**Background**

Data centres join switch and server ports in neighbouring racks with copper cables. We need a QSFP-DD active electrical cable: a copper cable with a powered plug at each end that restores the signal. Technicians plug and unplug it from a crowded aisle while the hosts run. Volume is 100,000 cables a year.

**Goals**

- Carry 400 Gb/s each way, in eight lanes.
- Length 2.5 m ±5% between the front shoulders of the plugs.
- Cable no more than 9 mm across, able to bend to a 40 mm radius.
- No more than 4.5 W a plug, from the host's 3.3 V.
- Release with one hand and no tool, with 30 N or less. The latch resets unaided, and the grip bears 90 N.
- A latched plug holds a 90 N pull on the cable and survives 125 N, the most that the cage's flaps may hold.
- Insertion force 90 N at most.

**Constraints**

- Plug section in the cage: 18.35 ±0.1 mm at its widest, 8.5 ±0.1 mm high; cage opening 18.65 x 8.8 mm.
- Shoulder to tip 58.3 mm. The cage's roof tab needs a stop face 10.1 mm behind the tip, in a recess at least 10.6 mm wide and 1.2 mm deep. Two side flaps catch 29.6 mm behind the stop face.
- The edge card is 16.42 ±0.08 mm wide and 1.0 ±0.1 mm thick, with 76 contacts at 0.8 mm pitch.
- Ports stand side by side at 19 mm pitch.
- Outside the cage the plug stays within 16 mm of height and 80 mm behind the cage's face, in every position of its release.
- A heat sink in the cage rides on the plug's top face.
- Works from 0 to 70 °C and keeps within the host's radio-noise limits.

## Design

**What the port fixes, and what pulls on it**

The cage sets the outside of the plug's front, the stop face, the latch shoulders and the card edge. Three forces matter:

- 125 N on the cable, which must reach the cage's flaps without loading a solder joint.
- 90 N on the grip, after the latch has reached its stop.
- 90 N on the card's edge during insertion.

I measure y forward from the plug's shoulder and z up from its underside in the cage. The stop face is then at y 48.2 and the latch shoulders at y 18.6.

**Four choices that shape the plug**

| Question | Chosen | Alternative, and why it loses |
|---|---|---|
| Wire size | 32 AWG, 0.55 mm cores, 7.6 mm jacket | 26 AWG doubles the conductor, so cores grow to 1.1 mm. Thirty-two cover 30 mm². A 9 mm jacket with 1 mm of wall and braid has a 38 mm² bore, too little once foils and drain wires are added. |
| Place of the retimer | In the cage, centred at y 18 | Behind the cage it misses the host's heat sink. It also moves back 24 mm, and the grip then reaches 95 mm behind the cage's face, against 80. |
| Release | Slider with a pull tab | A hinged bail some 20 mm long passes the 16 mm height limit when it swings up. |
| Closing the nose | Two hooks | An M1.6 screw needs a 1.8 mm hole and two 0.6 mm walls. That cuts 2.1 mm from each side of the card; a hook's post cuts 1.2 mm. |

The retimer in each plug recovers the signal, which is what allows the thin wire. Eight pairs send and eight receive. The second card is wired the other way up, so no pair crosses another.

**Lifting two flaps with 2 mm of travel**

One bent strip has an arm in a track on each side and a bridge over the rear body. Near its end each arm steps in 0.85 mm, which leaves the flap 0.65 mm of hold behind the shoulder's edge. It then ramps out at 30 degrees through a slot in the shoulder. Pulled back 2 mm, its crest stands at x 9.1, which is 0.2 mm past the shoulder's edge at 8.9, or 0.1 mm once the flap has pressed the arm in through its play. Tongues in grooves keep the arms from springing outward.

An ear on each arm runs in a notch in the bottom shell, whose ends stop the slider both ways. At 90 N, each ear bends by 45 N x 0.75 mm over 0.33 mm³, about 100 MPa. The pull enters higher up, at the tails, so the whole strip is bent too. I estimate first yield near 190 N in half-hard strip, and below 90 N in annealed strip. Half-hard it is, with a pull test to confirm.

Each spring has 15 coils of 0.3 mm wire at 1.5 mm mean diameter: 70,000 x 0.3⁴ / (8 x 1.5³ x 15) = 1.4 N/mm. The two together give 4.8 N at rest (1.7 mm of squeeze) and 10.4 N at full stroke (3.7 mm).

**Three watts through one soft pad**

A boss in the top shell comes down to 1.15 mm above the retimer. A 10 mm square pad, 1.5 mm thick, fills that gap at 23% squeeze. At 6 W/mK it costs 0.00115 / (6 x 0.0001) = 1.9 K/W, or about 6 K at 3 W. The heat sink rides on the flat face above, and six ribs on the rear body meet the room's air.

**Keeping the pull off the solder**

A collar moulded on the jacket has a flange inside the shell's rear wall. Three ribs in each shell also squeeze the taped braid from 8.2 to 7.7 mm. The pairs bow up behind the card, so they have slack.

At the latch shoulders each side takes 62.5 N. Above and below the slot there are lands 1.4 mm high, with 0.65 mm of hold: 62.5 / (2 x 1.4 x 0.65) = 34 MPa, low for zinc, which yields at some 220 MPa, if the flap bears on both lands.

On insertion the card pushes on two posts through its edge notches. The straight contact is 0.7 x 1.0 mm on each side, so 90 / 1.4 = 64 MPa, which the laminate bears edgewise, where it crushes at some 240 MPa.

**A seam that shields**

The seam lies at the card's top face, z 3.3, and steps up to the cable's axis, z 4.5, behind the shoulder. A bead of conductive silicone, 0.6 mm high in a 0.45 mm seat, closes each side from the shoulder to the hook. Its wide end holds the card on its bed.

**Pieces and processes at 200,000 plugs a year**

| Piece | Material | Process | What it asks of the shape |
|---|---|---|---|
| Top and bottom shell | Zinc, nickel plated over copper | Hot-chamber die casting; top drilled and tapped | Draft, tracks open to the seam, one slide each for the hook features, 0.05 mm under the hooks for plating |
| Latch slider | Half-hard 304 strip, 0.5 mm | Progressive die | One thickness, 0.5 mm inside bend radius |
| Pull tab | PA6 | Moulded on the slider | Holes through the steel for nylon keys |
| Return spring | Hard-drawn 304 wire | Coiling | Index 5; 6.0 mm long at full stroke, above solid at 18 x 0.3 = 5.4 mm with two closed, unground end coils |
| Paddle board | FR4, ten layers | Etch, rout, bevel, reflow | Edge notches for the posts |
| Thermal pad | Filled silicone | Steel-rule die | Plain outline, round corners |
| Strain relief | Flexible PVC | Moulded on the jacket | Parting along the axis, room for the gate's stub |

Milling would give the same shells, but each one would occupy a machine for minutes. Folded sheet can't form the boss, the ribs and the screw threads in one piece.

Bought parts are the twinax cable, retimer, M1.6 x 8 screws, gasket compound, potting, copper tape, labels and straps.

**Order of assembly**

1. Mould the reliefs on the cable and wrap the tape over the folded braid.
2. Solder the pairs to the populated cards and pot the joints.
3. Mould each tab on its slider.
4. Cure the gaskets on the top shell. Hook the slider on 4.4 mm back and slide it forward. Add the springs and the pad.
5. Lay the card and relief in the bottom shell. Slide the top shell under the hooks, tilted 5 degrees, swing it shut and drive four screws from below.
6. Test, label, coil and strap.

**Check against the brief**

| Target | Verdict |
|---|---|
| 400 Gb/s each way | To be tested on a whole link |
| 2.5 m ±5% | Met: about 2.46 m of jacket and 23 mm to the shoulder at each end |
| Cable 9 mm at most | Met: 7.6, or 7.9 over a wrapped label |
| 40 mm bend | To be tested; the cable is to be bought for four diameters, 30 mm |
| 4.5 W a plug | 3.8 W estimated; to be tested |
| Release at 30 N, no tool | Springs take 10.4 N; the flaps' share is to be tested |
| Latch resets | 4.8 N still pushes at rest; friction to be tested |
| Grip bears 90 N | To be tested; estimated yield 190 N |
| Holds 90 N, survives 125 N | To be tested in a cage |
| Insertion 90 N at most | To be tested |
| Cage section, tip, stop, latch and card sizes | Met as drawn: 18.35 x 8.5, tip at 58.3; draft narrows the section to 18.24 at its top, and 0.25 mm chamfers leave a flat face about 17.7 wide. The stop recess is drawn at its least depth, 1.2, and must be deepened by the casting tolerance |
| 76 contacts at 0.8 mm pitch | Not in the model yet; the board's artwork must set them out |
| 19 mm pitch | Met: 18.6 over the tab |
| 16 mm high, 80 mm back | Met: 14.5 over the tab; 71 with it pulled |
| Heat sink rides on the top | Met: the top face is flat at z 8.5 from the shoulder to y 32 |
| 0 to 70 °C, radio noise | To be tested |

Some weak spots remain, the first four still open. The seam keeps a 0.1 mm slit where it steps; if noise leaks there, the bead must be carried across. The hooks have only 0.05 mm of room before plating, so thick plating would jam them; the drawings must keep it under 0.012 mm a face, since two faces at the seam and two at the hooks share that room. The grip passes 1.7 mm above a straight cable, so a finger has to push the cable down. If one hand can't do that in a full row of ports, the grip must rise into the 1.5 mm of height that is left. The retimer's ball map is my own and must be redrawn for the chip that is ordered. A damaged cable is replaced whole.

design.py (build123d, millimetres) builds the pieces and their assembly, and ends with product, the parts list, where each made piece names the folder of its shop programs. Its other words: bodies: what moves as one, the first standing still; joins: how the copies of a body hold; joints: a tree, each at 0 in the pose drawn; flexible: thin and springy; stops: copies that meet at the end of a range; springs: their two ends; cables: drawn only; order: each copy with the way it comes from, and how far; show: about six seconds of the product at work; stands: false if it is held, hung or bolted down; mounted: what a wall, door or bench holds; in_place: wound, tied or threaded where it sits; yearly: how many are made in a year; spec: the ratings, loads, sizes and flows of such a product; turn: leaves its place by turning; tools: tool points with their payload.

FILE: design.py
"""400G QSFP-DD active electrical cable, 2.5 m, coiled and strapped.

A plug's own frame: x across, y toward the host from the shoulder, z up from the underside of the part in the cage.
"""
import math
from functools import cache

from build123d import *

# QSFP-DD module, type 2
WIDTH, HEIGHT, TIP, REAR = 18.35, 8.5, 58.3, -35
BODY_FRONT, BELLY, RIB_TOP = -0.1, -1.5, 11.8  # the rear body keeps 0.1 inside the QSFP-DD limits
STOP = TIP - 10.1  # QSFP-DD stop face
LATCH = STOP - 29.6  # QSFP-DD latch shoulders
RECESS_HALF, RECESS_DEPTH = 5.3, 1.2
CARD_W, CARD_T, CARD_Z, CARD_EDGE, BEVEL = 16.42, 1.0, 2.3, STOP + 8.4, 0.3  # QSFP-DD paddle card
QSFP_EDGE = STOP + 2.5  # where a plain QSFP card ends: fingers 1 to 38 lie behind it

# Shells
SEAM, AXIS = CARD_Z + CARD_T, 4.5  # behind the shoulder, under the slider's arms, the seam steps up to the cable's axis
OUTSIDE, INSIDE, CORNER, PLAY = 0.6, 2, 0.4, 0.1  # drafts, least radius, running clearance
MOUTH, NOSE_Z, NOSE_STEP, STEP_DEPTH, CHIN, LIP_END, LIP_W = 43.5, 6.4, TIP - 4.5, 0.25, 45, 49.3, 14.2
LIP_LEAD, LIP_ANGLE = 0.5, 30  # lifts the plug over the edge of the cage's floor
DECK, RIB_END, RIB_W, RIB_PITCH, RIBS = 10.7, -31, 1.0, 2.4, 6
EJECTOR_D, EJECTOR_Y, EJECTOR_PITCH = 1.7, -5.3, 6.15
GROOVE_X, GROOVE_W, GROOVE_END, GROOVE_DEPTH = 7.7, 1.4, 32, 0.3
WINDOW_X, WINDOW_Y, WINDOW_W, WINDOW_L = 6.7, 49.4, 1.6, 1.4
LABEL_W, LABEL_Y, LABEL_DEPTH, KEEL_CHAMFER = 15.2, (10.4, 40), 0.15, 0.7
FLOOR, CEILING, REAR_FLOOR, REAR_CEILING, WALL = 0.9, 7.5, 0.3, 9.3, 1.2
WIDE_ROOM, NARROW_ROOM, TRACK_ROOM, CHIP_ROOM, CHANNEL = 15.4, 14, 13.3, 12.8, 10.2
WAIST, CHANNEL_END, CHANNEL_R = 22.3, -7.6, 0.9
CARD_ROOM = 0.3  # keeps the metal off the card's tracks, and off the edges of a thick card
POST_X, POST_Y, POST_W, POST_L, POST_TOP = 7.7, 40.5, 1.2, 3, 5.5
HOOK_Z, HOOK_L, TILT = 4.4, 0.9, 5  # the posts end in hooks; the top shell slides under them tilted, and bears on them as it swings shut
HOOK_ROOM = 0.05  # under the hooks, taken up by the plating of both shells
POST_BACK, POST_FRONT = POST_Y - POST_L / 2, POST_Y + POST_L / 2
PIVOT = POST_FRONT - HOOK_L + PLAY
SCREW_X, SCREW_YS, SEAT_D, SEAT_Z = 6.8, (-10, -29), 4.2, -0.15
SCREW_D, HEAD_D, HEAD_H = 1.6, 3.2, 1.3  # ISO 7045 M1.6
SCREW_L, CLEAR_D, TAP_DRILL, TAP_DEPTH, DRILL_DEPTH = 8, 1.8, 1.25, 4, 4.7
SCREWS = [(side * SCREW_X, y) for y in SCREW_YS for side in (-1, 1)]

# Latch
STRIP, BEND_R = 0.5, 0.5
STROKE = 2
ARM_X, ARM_Z, FINGER_Z = 8.85, (1.5, 7), (2.9, 5.6)  # ARM_X: the middle of the strip
ARM_END, FINGER_END, JOG_Y, RAMP_Y = 17.6, 21.2, 11.5, 18.7
JOG, JOG_ANGLE, RAMP_ANGLE = 0.85, 15, 30  # depth and slopes of the wedge
SHOULDER_X, LEAD_L = 8.9, 1.6  # the shoulders' edge lies 0.2 under the wedge's crest, and slopes out to the side
GUIDE_Y, GUIDE_Z, GUIDE_W = 15.3, (0.9, 7.6), 0.75  # tongues at an arm's end run in grooves, so that it can't spring out
BRIDGE_Y, BRIDGE_TOP, ELBOW_R, NICK = RIB_END - 0.2, DECK + 2 * PLAY + STRIP, 1.8, 0.2
EAR_Y, EAR_Z = (-14.8, -12.8), 0.1  # the ear that stops the slider both ways
SLOT_Y, SLOT_H, LUG_Y, LUG_H = (-13.9, -9.6), 2.9, -12.8, 1.6
TAIL_Z, TAIL_Y, TAIL_ANGLE, TAIL_END = (7.3, 10.8), -35.9, 20, -47  # the tails step in to lie inside the tab's arms
KEY_YS, KEY_D, LUG_TIP = (-40, -42.5, -45), 1, 6.05
TRACK, POCKET = ARM_X - STRIP / 2 - 0.15, ARM_X - JOG - STRIP / 2 - PLAY
HOOK_ON = 4.4  # the slider goes on this far back, with its bridge behind the shell
SPRING_X, SPRING_D, SPRING_WIRE, SPRING_FITTED, SPRING_FREE, SPRING_COILS = 6.8, 1.8, 0.3, 8, 9.7, 15  # both give 4.8 N at rest and 10.4 N at full stroke
SPRING_FRONT = LUG_Y - STRIP / 2
SPRING_SEAT, SEAT_L = SPRING_FRONT - SPRING_FITTED, 1.2
TAB_W, TAB_ARM, TAB_T, TAB_Y, TAB_TOP, TAB_EDGE = 18.6, 2.2, 1.6, (-69, -37.8), (13, 11.4), 0.4  # clears its neighbours at the QSFP-DD port pitch of 19
TAIL_X = TAB_W / 2 - 0.7 - STRIP / 2
TAB_ROOT_Z, TAB_ROOT_END, GRIP_Y, TAB_R, LOOP_R = 6.7, -50.5, -57, 5, 2.5
TAB_AT = Pos(0, TAB_Y[1], sum(TAIL_Z) / 2)  # the tab's own origin, between its roots
MARK_D, MARK_X, MARK_Y = 3, 4.5, -64

# Card and cable
CARD_BACK, CARD_NARROW = 0.5, NARROW_ROOM - 2 * PLAY
NOTCH_X, NOTCH_HALF = POST_X - POST_W / 2 - PLAY, POST_L / 2 + PLAY  # notches on the bottom shell's posts hold the card
CARD_HALF = [(CARD_NARROW / 2, CARD_BACK), (CARD_NARROW / 2, WAIST + 0.3), (CARD_W / 2, WAIST + 0.3), (CARD_W / 2, POST_Y - NOTCH_HALF), (NOTCH_X, POST_Y - NOTCH_HALF),
             (NOTCH_X, POST_Y + NOTCH_HALF), (CARD_W / 2, POST_Y + NOTCH_HALF), (CARD_W / 2, CARD_EDGE)]
CHIP, CHIP_H, CHIP_Y, PAD, PAD_R, PAD_T, SQUEEZE = 12, 1.6, 18, 10, 1, 1.5, 0.35
BOSS_Z = SEAM + CHIP_H + PAD_T - SQUEEZE
CABLE_D = 7.6
JACKET_Y, TAPE_D, TAPE_BACK = (-40, -23), 8.2, -30.5
TOOTH_YS, TOOTH_W, TOOTH_D = (-29.6, -26.8, -24), 1.2, 7.7  # three ribs in each shell bite into the taped braid
POTTING_H = 1
PAIRS, PAIR_W, PAIR_H, PAIR_PITCH = 8, 1.3, 0.7, 1.55  # to each face of the card: those that send on top, those that receive underneath
CORE_D, WIRE_D, WIRE_PITCH = 0.55, 0.2, 0.6
FOIL_END, CORE_END, JOINT_Y = 3, 3.5, (4, 5.2)  # a pair is stripped in steps
BOW_Y, BOW = -15.5, 1.7  # the pairs bow up behind the card, so that no pull reaches their joints
PAIR_XS = [(k - (PAIRS - 1) / 2) * PAIR_PITCH for k in range(PAIRS)]
COLLAR_D, COLLAR_END = 12, -38
NECK_D, FLANGE_W, FLANGE_Y = 9.6, COLLAR_D, (-33.5, -31.8)
GATE_ROOM = 0.7  # beside the flange, for the stub of its gate, whichever way up it lies

# A bead of conductive silicone closes the seam on each side from the shoulder to the hook; its wide end holds the card on its bed
BEAD_W, BEAD_H, BEAD_SEAT, BEAD_END, BEAD_PAD = 0.45, 0.6, 0.45, POST_BACK - 2, (0.9, 4)
BEAD_XS, BEAD_TURN = ((NARROW_ROOM / 2 + POCKET) / 2, CARD_W / 2 + PLAY + BEAD_W / 2), (FINGER_END + 0.3 + WAIST - PLAY) / 2
BEAD_EDGE = BEAD_XS[1] + BEAD_W / 2

# The coil: radius and height of the cable at every 30 degrees, from the left plug to the right one
COIL_START, COIL_STEP = 195, 30
COIL = [
    (115.5, 15), (108, 23.5), (106, 16), (107, 14), (111.5, 7.5), (114, 7), (117, 5.5), (109, 4), (104.5, 6), (104, 10), (105, 8), (106.5, 6),
    (105, 7), (100.5, 4), (99, 7), (99.5, 10), (103, 13.5), (104.5, 14.5), (101, 15), (99.5, 17.5), (99, 16.5), (100, 17), (101, 16), (106.5, 14),
    (104.5, 15), (108.5, 9.5), (111, 5.5), (105.5, 4), (104, 5), (106, 7), (109.5, 8), (106.5, 13.5), (112, 8.5), (110, 4), (112, 4.5), (114.5, 4.5),
    (113.5, 7), (118, 4.5), (123, 4), (126.5, 5.5), (124.5, 11), (114, 14.5)]
RIGHT = Pos(119, 42, 15.5) * Rot(0, 0, -5) * Rot(4, 0, 0) * Rot(0, -3, 0)
LEFT = Pos(-129, 60.5, 17.5) * Rot(0, 0, 8.5) * Rot(-5, 0, 0) * Rot(0, -136, 0)
PLUGS = [RIGHT, LEFT]
STRAP_W, STRAP_T, BUNDLE_R = 12.5, 1.5, 6
RIGHT_BUNDLE, LEFT_BUNDLE = (21, 15.6, 4.5), (24.5, 15.6, 7)  # width, height, and how far the second turn lies off the first
RIGHT_STRAP = Pos(106.5, -26, RIGHT_BUNDLE[1] / 2 + 2 * STRAP_T) * Rot(0, 0, -9)
LEFT_STRAP = Pos(-110, -24.5, LEFT_BUNDLE[1] / 2 + 2 * STRAP_T) * Rot(0, 0, 13)
RIGHT_LEAD, LEFT_LEAD = 57, 71  # from the plug through its strap to the end of its label
FILM, GREEN_ARC, RIGHT_GREEN, LEFT_GREEN = 0.15, 120, (-RIGHT_LEAD, -35), (53, LEFT_LEAD)  # places along the cable, counted from the nearer plug
FLAG_AT, FLAG_L, FLAG_DROP = (-115, -101), 15, 35

STANDING = (Align.CENTER, Align.CENTER, Align.MIN)


def block(width, y0, y1, z0, z1, x=0, r=CORNER, draft=INSIDE, edge=0):
    """A drafted block that has its full size at z0; edge rounds its far face."""
    plane = Plane((x, (y0 + y1) / 2, z0), x_dir=(1, 0, 0), z_dir=(0, 0, z1 - z0))
    with BuildPart() as part:
        with BuildSketch(plane):
            RectangleRounded(width, y1 - y0, r) if r else Rectangle(width, y1 - y0)
        extrude(amount=abs(z1 - z0), taper=draft)
        if edge:
            fillet(part.faces().sort_by(Axis(plane.origin, plane.z_dir))[-1].edges(), edge)
    return part.part


def run(angle, step=JOG):
    return step / math.tan(math.radians(angle))


def across(*outline):
    """A side view (y, z), right across the plug."""
    with BuildPart() as part:
        with BuildSketch(Plane.YZ):
            Polygon(*outline, align=None)
        extrude(amount=WIDTH, both=True)
    return part.part


def rod(d, y0, y1, x=0, z=AXIS):
    return Solid.make_cylinder(d / 2, y1 - y0, Plane((x, y0, z), z_dir=(0, 1, 0)))


def seam_side(up):
    """What both shells have open toward the seam: tracks, latch pockets, spring pockets, cable rooms. up: 1 top, -1 bottom."""
    side = up > 0
    track, finger = ARM_Z[side] + up * PLAY, FINGER_Z[side] + up * PLAY
    start, roof = (SEAM, REAR_CEILING) if side else (AXIS, REAR_FLOOR)
    pocket = AXIS + up * (SPRING_D / 2 + 0.15)
    with BuildPart() as part:
        add(block(4, REAR - 1, LATCH - 1, SEAM, track, TRACK + 2, r=0, draft=1))
        add(block(4, JOG_Y - HOOK_ON, LATCH, SEAM, track, POCKET + 2, r=0, draft=0.5))
        add(block(4, LATCH - 1, FINGER_END + 0.3, SEAM, finger, POCKET + 2, r=0, draft=0.5))
        add(block(GUIDE_W, GUIDE_Y - HOOK_ON - 0.3, ARM_END + 0.4, SEAM, GUIDE_Z[side] + up * 0.15, POCKET + GUIDE_W / 2, r=0, draft=0.5))
        with BuildSketch(Plane.XY.offset(SEAM)):
            Polygon((SHOULDER_X, LATCH - 1), (WIDTH, LATCH - 1), (WIDTH, LATCH + LEAD_L), (WIDTH / 2, LATCH + LEAD_L), (SHOULDER_X, LATCH), align=None)
        extrude(amount=abs(track - SEAM), dir=(0, 0, up))
        add(block(SPRING_D + 0.2, SPRING_SEAT if side else SPRING_SEAT - SEAT_L - PLAY, LUG_Y + 0.5, AXIS, pocket, SPRING_X, r=0.1, draft=1))
        add(block(3, SPRING_FRONT - HOOK_ON - 0.6, LUG_Y + 0.5, AXIS, pocket, SPRING_X + 1.5, r=0, draft=1))
        mirror(about=Plane.YZ)
        add(block(NARROW_ROOM, CHANNEL_END, -WALL, start, roof, r=1, edge=CORNER))
        add(block(CHANNEL, FLANGE_Y[1] - 1, CHANNEL_END + 3, start, roof, r=1, edge=CHANNEL_R))
        add([block(CHANNEL + 1, y - TOOTH_W / 2, y + TOOTH_W / 2, roof, start, r=0) for y in TOOTH_YS], mode=Mode.SUBTRACT)
        add(block(FLANGE_W + 2 * GATE_ROOM, FLANGE_Y[0] - 0.05, FLANGE_Y[1] + PLAY, AXIS, AXIS + up * (NECK_D / 2 + PLAY), draft=1))
        add([rod(TOOTH_D, TAPE_BACK, JACKET_Y[1]), rod(NECK_D, REAR - 1, FLANGE_Y[0] + 0.5)])
    return part.part


@cache
def top_form():
    """The top shell as seen from outside."""
    deck_w = (RIBS + 1) * RIB_PITCH - RIB_W - 0.4
    with BuildPart() as part:
        add(block(WIDTH, REAR, TIP, SEAM, RIB_TOP, draft=OUTSIDE))
        add(block(deck_w, REAR - 1, 1, RIB_TOP, DECK, r=0), mode=Mode.SUBTRACT)
        for k in range(RIBS):  # ribs, with their ejector pads staggered
            x = (k - (RIBS - 1) / 2) * RIB_PITCH
            add(block(RIB_W, RIB_END, 1, DECK, RIB_TOP, x, r=0, draft=3))
            with Locations([(x, EJECTOR_Y - n * EJECTOR_PITCH, DECK) for n in range(1 - k % 2, 5, 2)]):
                Cone(EJECTOR_D / 2, EJECTOR_D / 2 - 0.06, RIB_TOP - DECK, align=STANDING)
        add(across((BODY_FRONT, HEIGHT), (TIP + 1, HEIGHT), (TIP + 1, RIB_TOP), (BODY_FRONT - 1, RIB_TOP), (BODY_FRONT - 0.1, DECK + 0.3)), mode=Mode.SUBTRACT)  # thermal face
        add(across((REAR - 1, DECK), (RIB_END, DECK), (RIB_END + 0.05, RIB_TOP), (REAR - 1, RIB_TOP)), mode=Mode.SUBTRACT)  # seat of the slider's bridge
        for side in (-1, 1):
            add(block(4, REAR - 1, RIB_END + 0.05, DECK, ARM_Z[1] + PLAY, side * (TRACK + 2), r=0, draft=1), mode=Mode.SUBTRACT)
        chamfer([e for e in part.edges().filter_by(Axis.Y) if e.center().Y < RIB_END and abs(e.center().Z - DECK) < 0.01], BEND_R * 0.75)
        chamfer([e for e in part.faces().filter_by(Plane.XY).sort_by(SortBy.AREA)[-2].edges() if e.center().Y > 1], 0.25)
        recess = RECESS_HALF + GROOVE_X - GROOVE_W / 2 + PLAY  # runs out into the groove
        add(block(recess + PLAY, STOP, TIP + 1, HEIGHT, HEIGHT - RECESS_DEPTH, (recess - PLAY) / 2 - RECESS_HALF, r=0.2, draft=1), mode=Mode.SUBTRACT)
        add(block(GROOVE_W, GROOVE_END, TIP + 2, HEIGHT, HEIGHT - GROOVE_DEPTH, GROOVE_X, r=0.6), mode=Mode.SUBTRACT)
    return part.part


def hook_eyes():
    """The openings in the top shell's front wall that the hooks lie in."""
    with BuildPart() as part:
        with BuildSketch(Plane.XZ.offset(PLAY - PIVOT)):
            with Locations([(side * POST_X, HOOK_Z) for side in (-1, 1)]):
                Rectangle(POST_W + 2 * PLAY, POST_TOP + 2 * PLAY - HOOK_Z, align=(Align.CENTER, Align.MIN))
        extrude(amount=MOUTH + 1 - PIVOT, dir=(0, 1, 0), taper=-0.6)
    return part.part


def top_casting():
    with BuildPart() as part:
        add(top_form())
        add(across((MOUTH, SEAM), (TIP + 1, SEAM), (TIP + 1, NOSE_Z + STEP_DEPTH), (NOSE_STEP + STEP_DEPTH, NOSE_Z + STEP_DEPTH), (NOSE_STEP, NOSE_Z), (MOUTH + 0.1, NOSE_Z)), mode=Mode.SUBTRACT)
        add(across((REAR - 1, SEAM), (PLAY, SEAM), (PLAY - 0.05, AXIS), (REAR - 1, AXIS)), mode=Mode.SUBTRACT)
        add(block(WIDE_ROOM, WAIST, POST_Y - 4, SEAM, CEILING, r=1, edge=CORNER), mode=Mode.SUBTRACT)
        add(block(NARROW_ROOM, CHANNEL_END + 2, WAIST + 4, SEAM, CEILING, r=1, edge=CORNER), mode=Mode.SUBTRACT)
        add(block(2 * POST_X - 3, POST_Y - 8, MOUTH - WALL, SEAM, CEILING, r=1, edge=CORNER), mode=Mode.SUBTRACT)
        add(block(PAD + 1, CHIP_Y - PAD / 2 - 0.5, CHIP_Y + PAD / 2 + 0.5, CEILING, BOSS_Z, r=1, draft=5))  # boss over the retimer
        add(seam_side(1), mode=Mode.SUBTRACT)
        add(block(2 * POCKET + PLAY, -1, WAIST, SEAM, SEAM + BEAD_SEAT, r=0), mode=Mode.SUBTRACT)  # the beads' seat
        add(block(2 * BEAD_EDGE + PLAY, FINGER_END, BEAD_END + PLAY, SEAM, SEAM + BEAD_SEAT, r=0.1), mode=Mode.SUBTRACT)
        add(block(CARD_W + 2 * PLAY, BEAD_END - 1, MOUTH + 1, SEAM, SEAM + CARD_ROOM, r=0), mode=Mode.SUBTRACT)
        with BuildSketch(Plane.YZ.offset(TRACK + 0.07), Plane.YZ.offset(-TRACK - 2.07)):  # room for the slider's elbows
            with Locations((RIB_END, ARM_Z[1])):
                Polygon((-0.5, 0), (1.2, 0), (-0.5, 1.7), align=None)
        extrude(amount=2, dir=(1, 0, 0), mode=Mode.SUBTRACT)
        add(across((PIVOT, SEAM), (PIVOT + 3, SEAM), (PIVOT + 3, SEAM + 3 * math.tan(math.radians(TILT + 1)))), mode=Mode.SUBTRACT)  # room to tilt
        add(hook_eyes(), mode=Mode.SUBTRACT)
        for side in (-1, 1):
            add(block(SPRING_D, SPRING_SEAT - SEAT_L, SPRING_SEAT, AXIS, AXIS - SPRING_D / 2, side * SPRING_X, r=0.1))  # seats the whole end of a spring
            add(block(POST_W + 2 * PLAY, POST_BACK - HOOK_L - 3 * PLAY, PIVOT, SEAM, POST_TOP + 2 * PLAY, side * POST_X, r=0, draft=1), mode=Mode.SUBTRACT)
            add(block(WINDOW_W, WINDOW_Y - WINDOW_L / 2, WINDOW_Y + WINDOW_L / 2, NOSE_Z, HEIGHT, side * WINDOW_X, r=0, draft=2), mode=Mode.SUBTRACT)
    return part.part


def make_top_shell():
    with BuildPart() as part:
        add(top_casting())
        with Locations([(x, y, AXIS) for x, y in SCREWS]):  # tapped M1.6
            Cylinder(SCREW_D / 2, TAP_DEPTH, align=STANDING, mode=Mode.SUBTRACT)
            Cylinder(TAP_DRILL / 2, DRILL_DEPTH, align=STANDING, mode=Mode.SUBTRACT)
    return part.part


@cache
def bottom_form():
    """The bottom shell as seen from outside."""
    with BuildPart() as part:
        add(block(WIDTH, REAR, CHIN, SEAM, BELLY, draft=OUTSIDE))
        with BuildSketch(Plane.XZ.offset(-BODY_FRONT)):  # in the cage it is shallower, with chamfered edges
            flat = WIDTH / 2 - KEEL_CHAMFER
            Polygon((0, 0), (0, BELLY), (flat + 1, BELLY), (flat + 1, 1), (flat, 0), align=None)
            mirror(about=Plane.YZ)
        extrude(amount=CHIN - BODY_FRONT, dir=(0, 1, 0), mode=Mode.SUBTRACT)
        add(block(LIP_W, MOUTH, LIP_END, SEAM, 0, r=0.8, draft=OUTSIDE))
        add(across((LIP_END - run(LIP_ANGLE, LIP_LEAD), 0), (LIP_END, 0), (LIP_END, LIP_LEAD)), mode=Mode.SUBTRACT)
        add(block(LABEL_W, *LABEL_Y, 0, LABEL_DEPTH, r=1), mode=Mode.SUBTRACT)
        for x, y in SCREWS:  # screw seats, open to the side
            add(block(2 * SEAT_D, y - SEAT_D / 2, y + SEAT_D / 2, BELLY, SEAT_Z, x + math.copysign(SEAT_D / 2, x), r=SEAT_D / 2 - 0.1, draft=3), mode=Mode.SUBTRACT)
    return part.part


def hook_throat(front=POST_FRONT + 1):
    """The room under the hooks."""
    root = HOOK_Z + HOOK_ROOM
    return across((PIVOT - PLAY, SEAM), (front, SEAM), (front, root + PLAY / 2), (POST_FRONT, root + PLAY / 2), (PIVOT - PLAY, root))

def make_bottom_shell():
    with BuildPart() as part:
        add(bottom_form())
        add(across((MOUTH, SEAM), (TIP, SEAM), (TIP, FLOOR), (MOUTH + 0.1, FLOOR)), mode=Mode.SUBTRACT)
        add(block(2 * TRACK, REAR, 0, SEAM, AXIS, r=0, draft=1))
        add(block(CARD_W + 2 * PLAY, WAIST - PLAY, MOUTH + 1, SEAM, CARD_Z, r=0.2, draft=1), mode=Mode.SUBTRACT)  # the card's bed
        add(block(NARROW_ROOM, CHANNEL_END + 2, WAIST + 2, AXIS, CARD_Z, r=0.5, draft=0.5), mode=Mode.SUBTRACT)
        add(block(NARROW_ROOM, CHANNEL_END + 2, JOINT_Y[1] + 3, CARD_Z, FLOOR, r=0.5), mode=Mode.SUBTRACT)
        add(block(CHIP_ROOM, JOINT_Y[1], WAIST + 4, CARD_Z, FLOOR, r=1, edge=CORNER), mode=Mode.SUBTRACT)
        add(block(WIDE_ROOM, WAIST + 1, POST_BACK - 0.8, CARD_Z, FLOOR, r=1, edge=CORNER), mode=Mode.SUBTRACT)
        add(block(TRACK_ROOM, POST_Y - 8, MOUTH - WALL, CARD_Z, FLOOR, r=1, edge=CORNER), mode=Mode.SUBTRACT)
        add(block(TRACK_ROOM, POST_Y - 5, MOUTH + 1, CARD_Z, CARD_Z - CARD_ROOM, r=0), mode=Mode.SUBTRACT)
        add(seam_side(-1), mode=Mode.SUBTRACT)
        for side in (-1, 1):
            add(block(POST_W + 0.4, POST_BACK, POST_FRONT, CARD_Z, SEAM, side * (POST_X + 0.2), draft=0))
            add(block(POST_W, POST_BACK, POST_FRONT, SEAM, POST_TOP, side * POST_X) - hook_throat())
            add(block(2, EAR_Y[0] - STROKE, EAR_Y[1], ARM_Z[0], EAR_Z - 0.15, side * (TRACK + 1.03), r=0, draft=0), mode=Mode.SUBTRACT)  # its ends stop the slider
        with Locations([(x, y, SEAT_Z) for x, y in SCREWS]):
            Cone(CLEAR_D / 2, CLEAR_D / 2 + 0.15, AXIS - SEAT_Z, align=STANDING, mode=Mode.SUBTRACT)
    return part.part


# An arm from above: it steps in to let the cage's flap drop behind the shoulder, then ramps out as the wedge
ARM_PLAN = [(TAIL_X, TAIL_END), (TAIL_X, TAIL_Y - run(TAIL_ANGLE, ARM_X - TAIL_X)), (ARM_X, TAIL_Y),
            (ARM_X, JOG_Y), (ARM_X - JOG, JOG_Y + run(JOG_ANGLE)), (ARM_X - JOG, RAMP_Y), (ARM_X, RAMP_Y + run(RAMP_ANGLE)), (ARM_X, FINGER_END)]
KNEE = BRIDGE_TOP - STRIP - BEND_R
ARM_SIDE = [(REAR, KNEE), (REAR, KNEE - 0.4), (REAR - 0.8, KNEE - 0.4), (REAR - 2, TAIL_Z[1]), (TAIL_END, TAIL_Z[1]),
            (TAIL_END, TAIL_Z[0]), (REAR - 2.5, TAIL_Z[0]), (REAR, TAIL_Z[0] - 3.5), (REAR, ARM_Z[0]),
            (EAR_Y[0], ARM_Z[0]), (EAR_Y[0], EAR_Z), (EAR_Y[1], EAR_Z), (EAR_Y[1], ARM_Z[0]),
            (GUIDE_Y, ARM_Z[0]), (GUIDE_Y, GUIDE_Z[0]), (ARM_END, GUIDE_Z[0]), (ARM_END, FINGER_Z[0]), (FINGER_END, FINGER_Z[0]),
            (FINGER_END, FINGER_Z[1]), (ARM_END, FINGER_Z[1]), (ARM_END, GUIDE_Z[1]), (GUIDE_Y, GUIDE_Z[1]), (GUIDE_Y, ARM_Z[1]), (BRIDGE_Y, ARM_Z[1]), (BRIDGE_Y, KNEE)]


def strip(plane, middle, length):
    """Bent strip along a middle line."""
    with BuildPart() as part:
        with BuildSketch(plane):
            with BuildLine():
                FilletPolyline(*middle, radius=BEND_R + STRIP / 2)
            trace(line_width=STRIP)
        extrude(amount=length, dir=plane.z_dir)
    return part.part


@cache
def make_latch_slider():
    with BuildPart() as part:
        with BuildSketch(Plane.YZ) as side:
            Polygon(*ARM_SIDE, align=None)
            elbow, *corners = side.vertices().sort_by_distance((BRIDGE_Y, ARM_Z[1], 0))
            fillet([v for v in corners if v.Y < KNEE - 0.5 or v.X < REAR - 1], NICK)
            fillet(side.vertices().sort_by_distance(elbow)[0], ELBOW_R)
            with Locations((sum(SLOT_Y) / 2, AXIS)):
                RectangleRounded(SLOT_Y[1] - SLOT_Y[0], SLOT_H, STRIP / 2, mode=Mode.SUBTRACT)
            with Locations([(y, sum(TAIL_Z) / 2) for y in KEY_YS]):
                Circle(KEY_D / 2, mode=Mode.SUBTRACT)
        extrude(amount=WIDTH, dir=(1, 0, 0))
        add(strip(Plane.XY, ARM_PLAN, BRIDGE_TOP), mode=Mode.INTERSECT)
        add(strip(Plane.XY.offset(AXIS - LUG_H / 2), [(ARM_X, SLOT_Y[0]), (ARM_X, LUG_Y), (LUG_TIP, LUG_Y)], LUG_H))
        add(strip(Plane.XZ.offset(-BRIDGE_Y), [(ARM_X, KNEE - PLAY), (ARM_X, BRIDGE_TOP - STRIP / 2), (0, BRIDGE_TOP - STRIP / 2)], BRIDGE_Y - REAR))
        mirror(about=Plane.YZ)
    return part.part


def tab_top(y):
    return TAB_TOP[0] + (TAB_TOP[1] - TAB_TOP[0]) * (y - TAB_Y[0]) / (TAB_Y[1] - TAB_Y[0])


@cache
def tab_form():
    """The pull tab without the room of the slider's tails."""
    back, front = TAB_Y
    with BuildPart() as part:
        add(block(TAB_W, back, front + 2 * TAB_R, TAB_TOP[0], TAB_ROOT_Z, r=TAB_R, draft=0.6))
        add(block(TAB_W - 2 * TAB_ARM, GRIP_Y, front + 2 * TAB_R, TAB_ROOT_Z, TAB_TOP[0], r=LOOP_R, draft=1), mode=Mode.SUBTRACT)
        add(across((front, tab_top(front)), (back - 1, tab_top(back - 1)), (back - 1, tab_top(back - 1) - TAB_T), (GRIP_Y - 3, tab_top(GRIP_Y - 3) - TAB_T),
                   (TAB_ROOT_END - 0.3, TAB_ROOT_Z + 1.5), (TAB_ROOT_END, TAB_ROOT_Z), (front - 0.06, TAB_ROOT_Z)), mode=Mode.INTERSECT)
        fillet([e for e in part.faces().sort_by(SortBy.AREA)[-1].edges() if e.center().Y < front - 1], TAB_EDGE)
        with Locations([(side * MARK_X, MARK_Y, tab_top(MARK_Y) - TAB_T) for side in (-1, 1)]):  # ejector marks under the grip
            Cylinder(MARK_D / 2, 0.3, mode=Mode.SUBTRACT)
    return part.part


def make_pull_tab():
    with BuildPart() as part:
        add(TAB_AT.inverse() * tab_form())
        add(TAB_AT.inverse() * make_latch_slider(), mode=Mode.SUBTRACT)
    return part.part


def make_return_spring():
    with BuildPart() as part:
        with BuildSketch():
            Circle(SPRING_D / 2)
            Circle(SPRING_D / 2 - SPRING_WIRE, mode=Mode.SUBTRACT)
        extrude(amount=SPRING_FITTED)
    return part.part


def make_screw():
    with BuildPart() as part:
        Cylinder(HEAD_D / 2, HEAD_H, align=STANDING)
        fillet(part.edges().sort_by(Axis.Z)[-1], 0.6)
        Cylinder(SCREW_D / 2, SCREW_L, align=(Align.CENTER, Align.CENTER, Align.MAX))
        with BuildSketch(Plane.XY.offset(HEAD_H)):
            Rectangle(1.7, 0.4)
            Rectangle(0.4, 1.7)
        extrude(amount=-0.8, mode=Mode.SUBTRACT)
    return part.part


def card_outline():
    with BuildSketch() as outline:
        Polygon(*CARD_HALF, *[(-x, y) for x, y in CARD_HALF[::-1]], align=None)
        fillet([v for v in outline.vertices() if abs(v.X) < CARD_W / 2 - 0.1], 0.5)
    return outline.sketch


def make_paddle_board():
    with BuildPart() as part:
        extrude(card_outline(), amount=CARD_T)
        chamfer(part.faces().sort_by(Axis.Y)[-1].edges().filter_by(Axis.X), BEVEL)
    return part.part


def make_retimer():
    with BuildPart() as part:
        Box(CHIP, CHIP, CHIP_H, align=STANDING)
    return part.part


def make_thermal_pad():
    with BuildPart() as part:
        with BuildSketch():
            RectangleRounded(PAD, PAD, PAD_R)
        extrude(amount=PAD_T)
    return part.part


def make_seam_gasket():
    with BuildPart() as part:
        with BuildSketch():
            with BuildLine():
                FilletPolyline((BEAD_XS[0], PLAY), (BEAD_XS[0], BEAD_TURN), (BEAD_XS[1], BEAD_TURN), (BEAD_XS[1], BEAD_END - 1), radius=CORNER)
            trace(line_width=BEAD_W)
            with Locations((BEAD_EDGE, BEAD_END)):
                RectangleRounded(*BEAD_PAD, BEAD_W / 2, align=Align.MAX)
        extrude(amount=BEAD_H / 2, dir=(0, 0, 1), both=True)
    return part.part


def strand(width, height, *points):
    """A wire or a flat pair that runs straight from point to point."""
    with BuildPart() as part:
        for at in points:
            with BuildSketch(Plane(at, x_dir=(1, 0, 0), z_dir=(0, 1, 0))):
                SlotOverall(width, height) if width > height else Circle(width / 2)
        loft(ruled=True)
    return part.part


def pair(k, up):
    """One foil-wrapped pair, from the jacket to the upper (1) or lower (-1) face of the card, with its two cores and its drain wire."""
    x, face, tier = PAIR_XS[k], SEAM if up > 0 else CARD_Z, up * (k % 2) * (PAIR_H + PLAY)
    lie, joint, out = face + up * PAIR_H / 2, face + up * 0.6 * WIRE_D, math.copysign(1, x)
    bundled = ((k // 2 - 1.5) * (PAIR_W + PLAY), JACKET_Y[1], AXIS + up * (PAIR_H + PLAY) / 2 + tier)
    with BuildPart() as part:
        add(strand(PAIR_W, PAIR_H, bundled, (bundled[0], BOW_Y, bundled[2] + BOW), (0.75 * x, -8, lie + tier), (0.9 * x, -4, lie + tier), (x, 0, lie), (x, FOIL_END, lie)))
        for core in (x - WIRE_PITCH / 2, x + WIRE_PITCH / 2):
            add(rod(CORE_D, FOIL_END, CORE_END, core, lie))
            add(strand(WIRE_D, WIRE_D, (core, CORE_END, lie), *[(core, y, joint) for y in JOINT_Y]))
        drain = x + out * (PAIR_W + WIRE_D / 2) / 2
        add(strand(WIRE_D, WIRE_D, (drain, FOIL_END - 1, lie), (drain, FOIL_END + 0.2, lie), *[(x + out * PAIR_PITCH / 2, y, joint) for y in JOINT_Y]))
    return part.part


@cache
def pairs():
    return [pair(k, up) for k in range(PAIRS) for up in (1, -1)]


def make_potting():
    with BuildPart() as part:
        add(block(CARD_NARROW - 0.4, CARD_BACK + 0.3, JOINT_Y[1] + 0.5, SEAM, SEAM + POTTING_H, r=0.6, draft=5, edge=0.2))
        add(pairs(), mode=Mode.SUBTRACT)
    return part.part


def make_ground_tape():
    with BuildPart() as part:
        add(rod(TAPE_D, TAPE_BACK, JACKET_Y[1]))
        add(rod(CABLE_D + 0.04, TAPE_BACK, JACKET_Y[1]), mode=Mode.SUBTRACT)
    return part.part


@cache
def relief_form():
    """The strain relief without the cable's room."""
    with BuildPart() as part:
        with BuildSketch(Plane.XY.offset(AXIS)) as half:
            Polygon((0, COLLAR_END), (COLLAR_D / 2, COLLAR_END + 0.2), (COLLAR_D / 2, REAR - 0.1), (NECK_D / 2, REAR - 0.02), (NECK_D / 2, FLANGE_Y[0] + 0.3), (0, FLANGE_Y[0] + 0.3), align=None)
            fillet(half.vertices().group_by(Axis.X)[-1].sort_by(Axis.Y)[0], 0.4)
        revolve(axis=Axis((0, 0, AXIS), (0, 1, 0)))
        for up in (-1, 1):  # the flange locks it against pull and twist
            add(block(FLANGE_W, *FLANGE_Y, AXIS, AXIS + up * (NECK_D / 2 + 0.05), draft=1))
    return part.part


def make_strain_relief():
    with BuildPart() as part:
        add(relief_form())
        add(rod(CABLE_D, *JACKET_Y), mode=Mode.SUBTRACT)
    return part.part


def spot(plug, *point):
    return list((plug * Pos(*point)).position)


def way(plug, *direction):
    return list((plug * Pos(*direction)).position - plug.position)


@cache
def cable_line():
    turns = [Vector(r, 0, z).rotate(Axis.Z, COIL_START + k * COIL_STEP) for k, (r, z) in enumerate(COIL)]
    return Edge.make_spline([Vector(spot(LEFT, 0, JACKET_Y[0], AXIS)), *turns, Vector(spot(RIGHT, 0, JACKET_Y[0], AXIS))], tangents=[Vector(way(LEFT, 0, -1, 0)), Vector(way(RIGHT, 0, 1, 0))], scale=False)


def stretch(start, end):
    """The cable's middle line between two places; a negative place counts back from the right plug."""
    line = cable_line()
    return line.trim(start / line.length % 1, end / line.length % 1 or 1)


def cable_end(plug, lead):
    """The cable from its end label into a plug, where the pairs fan out of the jacket."""
    inside = Edge.make_line((0, JACKET_Y[1], AXIS), (0, JACKET_Y[0], AXIS))
    with BuildPart() as part:
        with BuildSketch(Plane(inside @ 0, z_dir=inside % 0)):
            Circle(CABLE_D / 2)
        sweep(path=Wire([inside, plug.inverse() * lead]))
        add(pairs())
    return part.part


def make_right_cable_end():
    return cable_end(RIGHT, stretch(-RIGHT_LEAD, 0))


def make_left_cable_end():
    return cable_end(LEFT, stretch(0, LEFT_LEAD))


def strap(width, height, shift):
    """Two turns of hook-and-loop tape round the coil, each a closed ring"""
    with BuildPart() as part:
        for turn in (0, 1):
            with BuildSketch(Plane.XZ.offset((0.5 - turn) * shift)):
                for grow, mode in (((turn + 1) * STRAP_T, Mode.ADD), (turn * STRAP_T, Mode.SUBTRACT)):
                    RectangleRounded(width + 2 * grow, height + 2 * grow, BUNDLE_R + grow, mode=mode)
            extrude(amount=STRAP_W / 2, both=True)
        ends = part.faces().filter_by(Plane.XZ).sort_by(Axis.Y)
        fillet([edge for face in (ends[0], ends[1], ends[-1]) for edge in face.outer_wire().edges()], 0.6 * STRAP_T)
    return part.part


def make_right_strap():
    return strap(*RIGHT_BUNDLE)


def make_left_strap():
    return strap(*LEFT_BUNDLE)


def label(place, arc=360, flag=0):
    """Film stuck round the jacket, over an arc on the coil's outer side or all round with a flag toward the inside."""
    path = stretch(*place)
    with BuildPart() as part:
        with BuildSketch(Plane(path @ 0, x_dir=(path % 0).cross(Vector(0, 0, 1)), z_dir=path % 0)):  # x outward, y down
            Circle(CABLE_D / 2 + FILM)
            if flag:
                Rectangle(flag, 2 * FILM, rotation=180 - FLAG_DROP, align=(Align.MIN, Align.CENTER))
            else:
                Polygon((0, 0), *[Vector(CABLE_D, 0).rotate(Axis.Z, a - 65) for a in (0, arc / 2, arc)], align=None, mode=Mode.INTERSECT)
            Circle(CABLE_D / 2 + 0.02, mode=Mode.SUBTRACT)
        sweep(path=path)
    return part.part


def make_flag_label():
    return label(FLAG_AT, flag=FLAG_L)


def make_right_end_label():
    return label(RIGHT_GREEN, GREEN_ARC)


def make_left_end_label():
    return label(LEFT_GREEN, GREEN_ARC)


if __name__ == "__main__":
    top, bottom, slider, tab, spring, screw = make_top_shell(), make_bottom_shell(), make_latch_slider(), make_pull_tab(), make_return_spring(), make_screw()
    board, retimer, pad, potting, tape, relief = make_paddle_board(), make_retimer(), make_thermal_pad(), make_potting(), make_ground_tape(), make_strain_relief()
    gasket = make_seam_gasket()
    assembly = Compound(children=[
        *[plug * top for plug in PLUGS],  # Top shell
        *[plug * bottom for plug in PLUGS],  # Bottom shell
        *[plug * slider for plug in PLUGS],  # Latch slider
        *[plug * TAB_AT * tab for plug in PLUGS],  # Pull tab
        *[plug * Pos(side * SPRING_X, SPRING_SEAT, AXIS) * Rot(-90, 0, 0) * spring for plug in PLUGS for side in (-1, 1)],  # Return spring
        *[plug * Pos(x, y, SEAT_Z) * Rot(180, 0, 0) * screw for plug in PLUGS for x, y in SCREWS],  # Screw
        *[plug * Pos(0, 0, CARD_Z) * board for plug in PLUGS],  # Paddle board
        *[plug * Pos(0, CHIP_Y, SEAM) * retimer for plug in PLUGS],  # Retimer
        *[plug * Pos(0, CHIP_Y, SEAM + CHIP_H) * pad for plug in PLUGS],  # Thermal pad
        *[plug * face * potting for plug in PLUGS for face in (Pos(), Pos(0, 0, CARD_Z + SEAM) * Rot(0, 180, 0))],  # Potting
        *[plug * Pos(0, 0, SEAM + BEAD_SEAT - BEAD_H / 2) * Rot(0, turn, 0) * gasket for plug in PLUGS for turn in (0, 180)],  # Seam gasket
        *[plug * tape for plug in PLUGS],  # Ground tape
        *[plug * relief for plug in PLUGS],  # Strain relief
        RIGHT * make_right_cable_end(),  # Right cable end-1
        LEFT * make_left_cable_end(),  # Left cable end-1
        RIGHT_STRAP * make_right_strap(),  # Right strap-1
        LEFT_STRAP * make_left_strap(),  # Left strap-1
        Pos() * make_flag_label(),  # Flag label-1
        Pos() * make_right_end_label(),  # Right end label-1
        Pos() * make_left_end_label(),  # Left end label-1
    ])

PURPLE, COIL_RUN = "#a445a8 plastic", stretch(LEFT_LEAD, -RIGHT_LEAD)
TWINAX = {"bought": "twinax cable, 16 pairs of 32 AWG, each with foil and drain wire, overall foil and braid, PVC jacket 7.6, 30 V 80 C", "material": "PVC", "finish": PURPLE, "grams": 4}  # both ends and the coil between them are one uncut cable
CABLE_TIE = {"bought": "hook-and-loop cable tie 12.5 x 180", "material": "fabric", "finish": "black fabric", "grams": 1}
END_LABEL = {"bought": "self-adhesive cable label", "material": "PET", "finish": "#5fc7a8 plastic", "flexible": True}
product = {
    "name": "400G QSFP-DD active electrical cable, 2.5 m",
    "yearly": 100000,
    "pieces": {
        "Top shell": {"folder": "top_shell", "material": "zinc", "finish": "nickel"},
        "Bottom shell": {"folder": "bottom_shell", "material": "zinc", "finish": "nickel"},
        "Latch slider": {"folder": "latch_slider", "material": "stainless steel 304", "finish": "stainless steel"},  # half-hard strip, yield 760 MPa
        "Pull tab": {"folder": "pull_tab", "material": "PA6", "finish": "#efe6d4 plastic"},
        "Return spring": {"folder": "return_spring", "material": "stainless steel 304", "finish": "stainless steel"},  # hard-drawn spring wire
        "Paddle board": {"folder": "paddle_board", "material": "FR4", "finish": "green"},
        "Thermal pad": {"folder": "thermal_pad", "material": "silicone", "finish": "grey rubber"},  # soft gap filler of 6 W/mK
        "Strain relief": {"folder": "strain_relief", "material": "PVC", "finish": "black plastic"},  # flexible 80 C compound
        "Screw": {"bought": "ISO7045 M1.6x8", "finish": "stainless steel"},  # with a locking patch on the thread
        "Retimer": {"bought": "PAM4 retimer chip, 16 lanes of 56 Gb/s, BGA 12 x 12, 3 W", "finish": "black plastic", "grams": 0.6},  # with a ball map of this design's own
        "Potting": {"bought": "UV-cured acrylic adhesive", "finish": "clear", "grams": 0.05},
        "Seam gasket": {"bought": "form-in-place EMI gasket compound, conductive silicone", "material": "silicone", "finish": "grey rubber", "grams": 0.03},  # dispensed and cured on the top shell
        "Ground tape": {"bought": "copper foil tape 7.5 wide, conductive adhesive", "material": "copper", "finish": "copper", "grams": 0.3, "flexible": True},  # includes the braid folded back under it
        "Right cable end": TWINAX, "Left cable end": TWINAX,
        "Right strap": CABLE_TIE, "Left strap": CABLE_TIE,
        "Right end label": END_LABEL, "Left end label": END_LABEL,
        "Flag label": {"bought": "self-adhesive flag label", "material": "PET", "finish": "white plastic", "flexible": True},  # stuck to the coil
    },
    "bodies": {"frame": ["Top shell-1"], **{f"slider {n}": [f"Latch slider-{n}", f"Pull tab-{n}"] for n in (1, 2)}},
    "joins": [], "joints": [], "stops": [], "springs": [], "order": [],
    "cables": [{"d": CABLE_D, "finish": PURPLE, "through": [["frame", list(COIL_RUN @ (k / 120)), list(COIL_RUN % (k / 120))] for k in range(121)]}],

    "stands": False, "mounted": ["Top shell-1", "Top shell-2"],  # in use it hangs by its plugs in two host cages
    "show": [{"move": {"latch 1": STROKE}, "seconds": 1.2}, {"move": {"latch 1": 0}, "seconds": 0.6}, {"move": {"latch 2": STROKE}, "seconds": 1.2}, {"move": {"latch 2": 0}, "seconds": 0.6},
             {"move": {"latch 1": STROKE, "latch 2": STROKE}, "seconds": 1.4}, {"move": {"latch 1": 0, "latch 2": 0}, "seconds": 1}],
    "spec": {"mates": [["Top shell-1", "QSFP-DD module"], ["Top shell-2", "QSFP-DD module"]],
             "swap": {"pull": way(LEFT, 0, -1, 0), "grip": "Pull tab-2", "release": "latch 2", "tools": False},
             "volts": 3.3, "watts": 7.6,  # both plugs together, each from its own host
             "loads": [{"on": "Pull tab-1", "newtons": 90, "way": way(RIGHT, 0, -1, 0)}, {"on": "Strain relief-1", "newtons": 125, "way": way(RIGHT, 0, -1, 0)},
                       {"on": "Paddle board-1", "newtons": 90, "way": way(RIGHT, 0, -1, 0)}]},
}
for n, (plug, side) in enumerate(zip(PLUGS, ("Right", "Left")), 1):
    top, bottom, slider, tab, board, chip, pad, tape, relief = (f"{name}-{n}" for name in (
        "Top shell", "Bottom shell", "Latch slider", "Pull tab", "Paddle board", "Retimer", "Thermal pad", "Ground tape", "Strain relief"))
    springs, pottings, gaskets = ([f"{name}-{2 * n - k}" for k in (1, 0)] for name in ("Return spring", "Potting", "Seam gasket"))
    end = f"{side} cable end-1"
    ahead, back, up, down = way(plug, 0, 1, 0), way(plug, 0, -1, 0), way(plug, 0, 0, 1), way(plug, 0, 0, -1)
    product["joins"] += [[tab, slider, "overmould"], [relief, end, "overmould"], [chip, board, "solder"], [end, board, "solder"], [tape, end, "glue"], [tape, top, "clamp"], [tape, bottom, "clamp"],
                         [pad, top, "glue"],
                         [f"{side} end label-1", end, "glue"], *[[potting, board, "glue"] for potting in pottings], *[[gasket, top, "glue"] for gasket in gaskets],
                         [f"{side} strap-1", end, "tie"]]  # a strap ties all turns of the coil
    product["joints"].append({"name": f"latch {n}", "type": "slide", "on": "frame", "moves": f"slider {n}", "at": spot(plug, 0, LUG_Y, AXIS), "axis": back, "range": [0, STROKE]})
    product["stops"] += [{"joint": f"latch {n}", "at": at, "between": [slider, bottom]} for at in (0, STROKE)]
    product["springs"] += [{"copy": copy, "from": ["frame", spot(plug, x, SPRING_SEAT, AXIS)], "to": [f"slider {n}", spot(plug, x, SPRING_FRONT, AXIS)]}
                           for copy, x in zip(springs, (-SPRING_X, SPRING_X))]
    product["order"] += [
        {"put": [end], "from": [0, 0, 1], "travel": 30}, {"put": [relief], "from": ahead, "travel": 50}, {"put": [tape], "in_place": "wound"},  # the relief is moulded in place
        {"group": f"card {n}", "steps": [{"put": [board]}, {"put": [chip], "from": up, "travel": 10}]},
        {"put": [f"@card {n}"], "from": ahead, "travel": 15}, {"put": pottings, "in_place": "poured"},  # the second card is wired the other way up, so that no pair crosses another
        {"group": f"release {n}", "steps": [{"put": [slider]}, {"put": [tab], "from": back, "travel": 15}]},  # the tab is moulded in place
        {"group": f"lid {n}", "steps": [{"put": [top]}, {"put": gaskets, "in_place": "poured"}, {"put": [f"@release {n}"], "path": [way(plug, 0, -HOOK_ON, 0), way(plug, 0, 0, -20)]},
                                        {"put": springs, "from": down, "travel": 10}, {"put": [pad], "from": down, "travel": 10}]},
        {"put": [bottom], "from": down, "travel": 20},
        {"put": [f"@lid {n}"], "turn": {"at": spot(plug, 0, PIVOT, SEAM), "axis": way(plug, -1, 0, 0), "angle": TILT}, "path": [way(plug, 0, HOOK_L + PLAY, 0), way(plug, 0, 0, 20)]},
        {"put": [f"Screw-{4 * n - k}" for k in range(4)], "from": down, "travel": 15}]
product["order"] += [{"put": ["Flag label-1", "Right end label-1", "Left end label-1"], "in_place": "wound"}, {"put": ["Right strap-1", "Left strap-1"], "in_place": "wound"}]
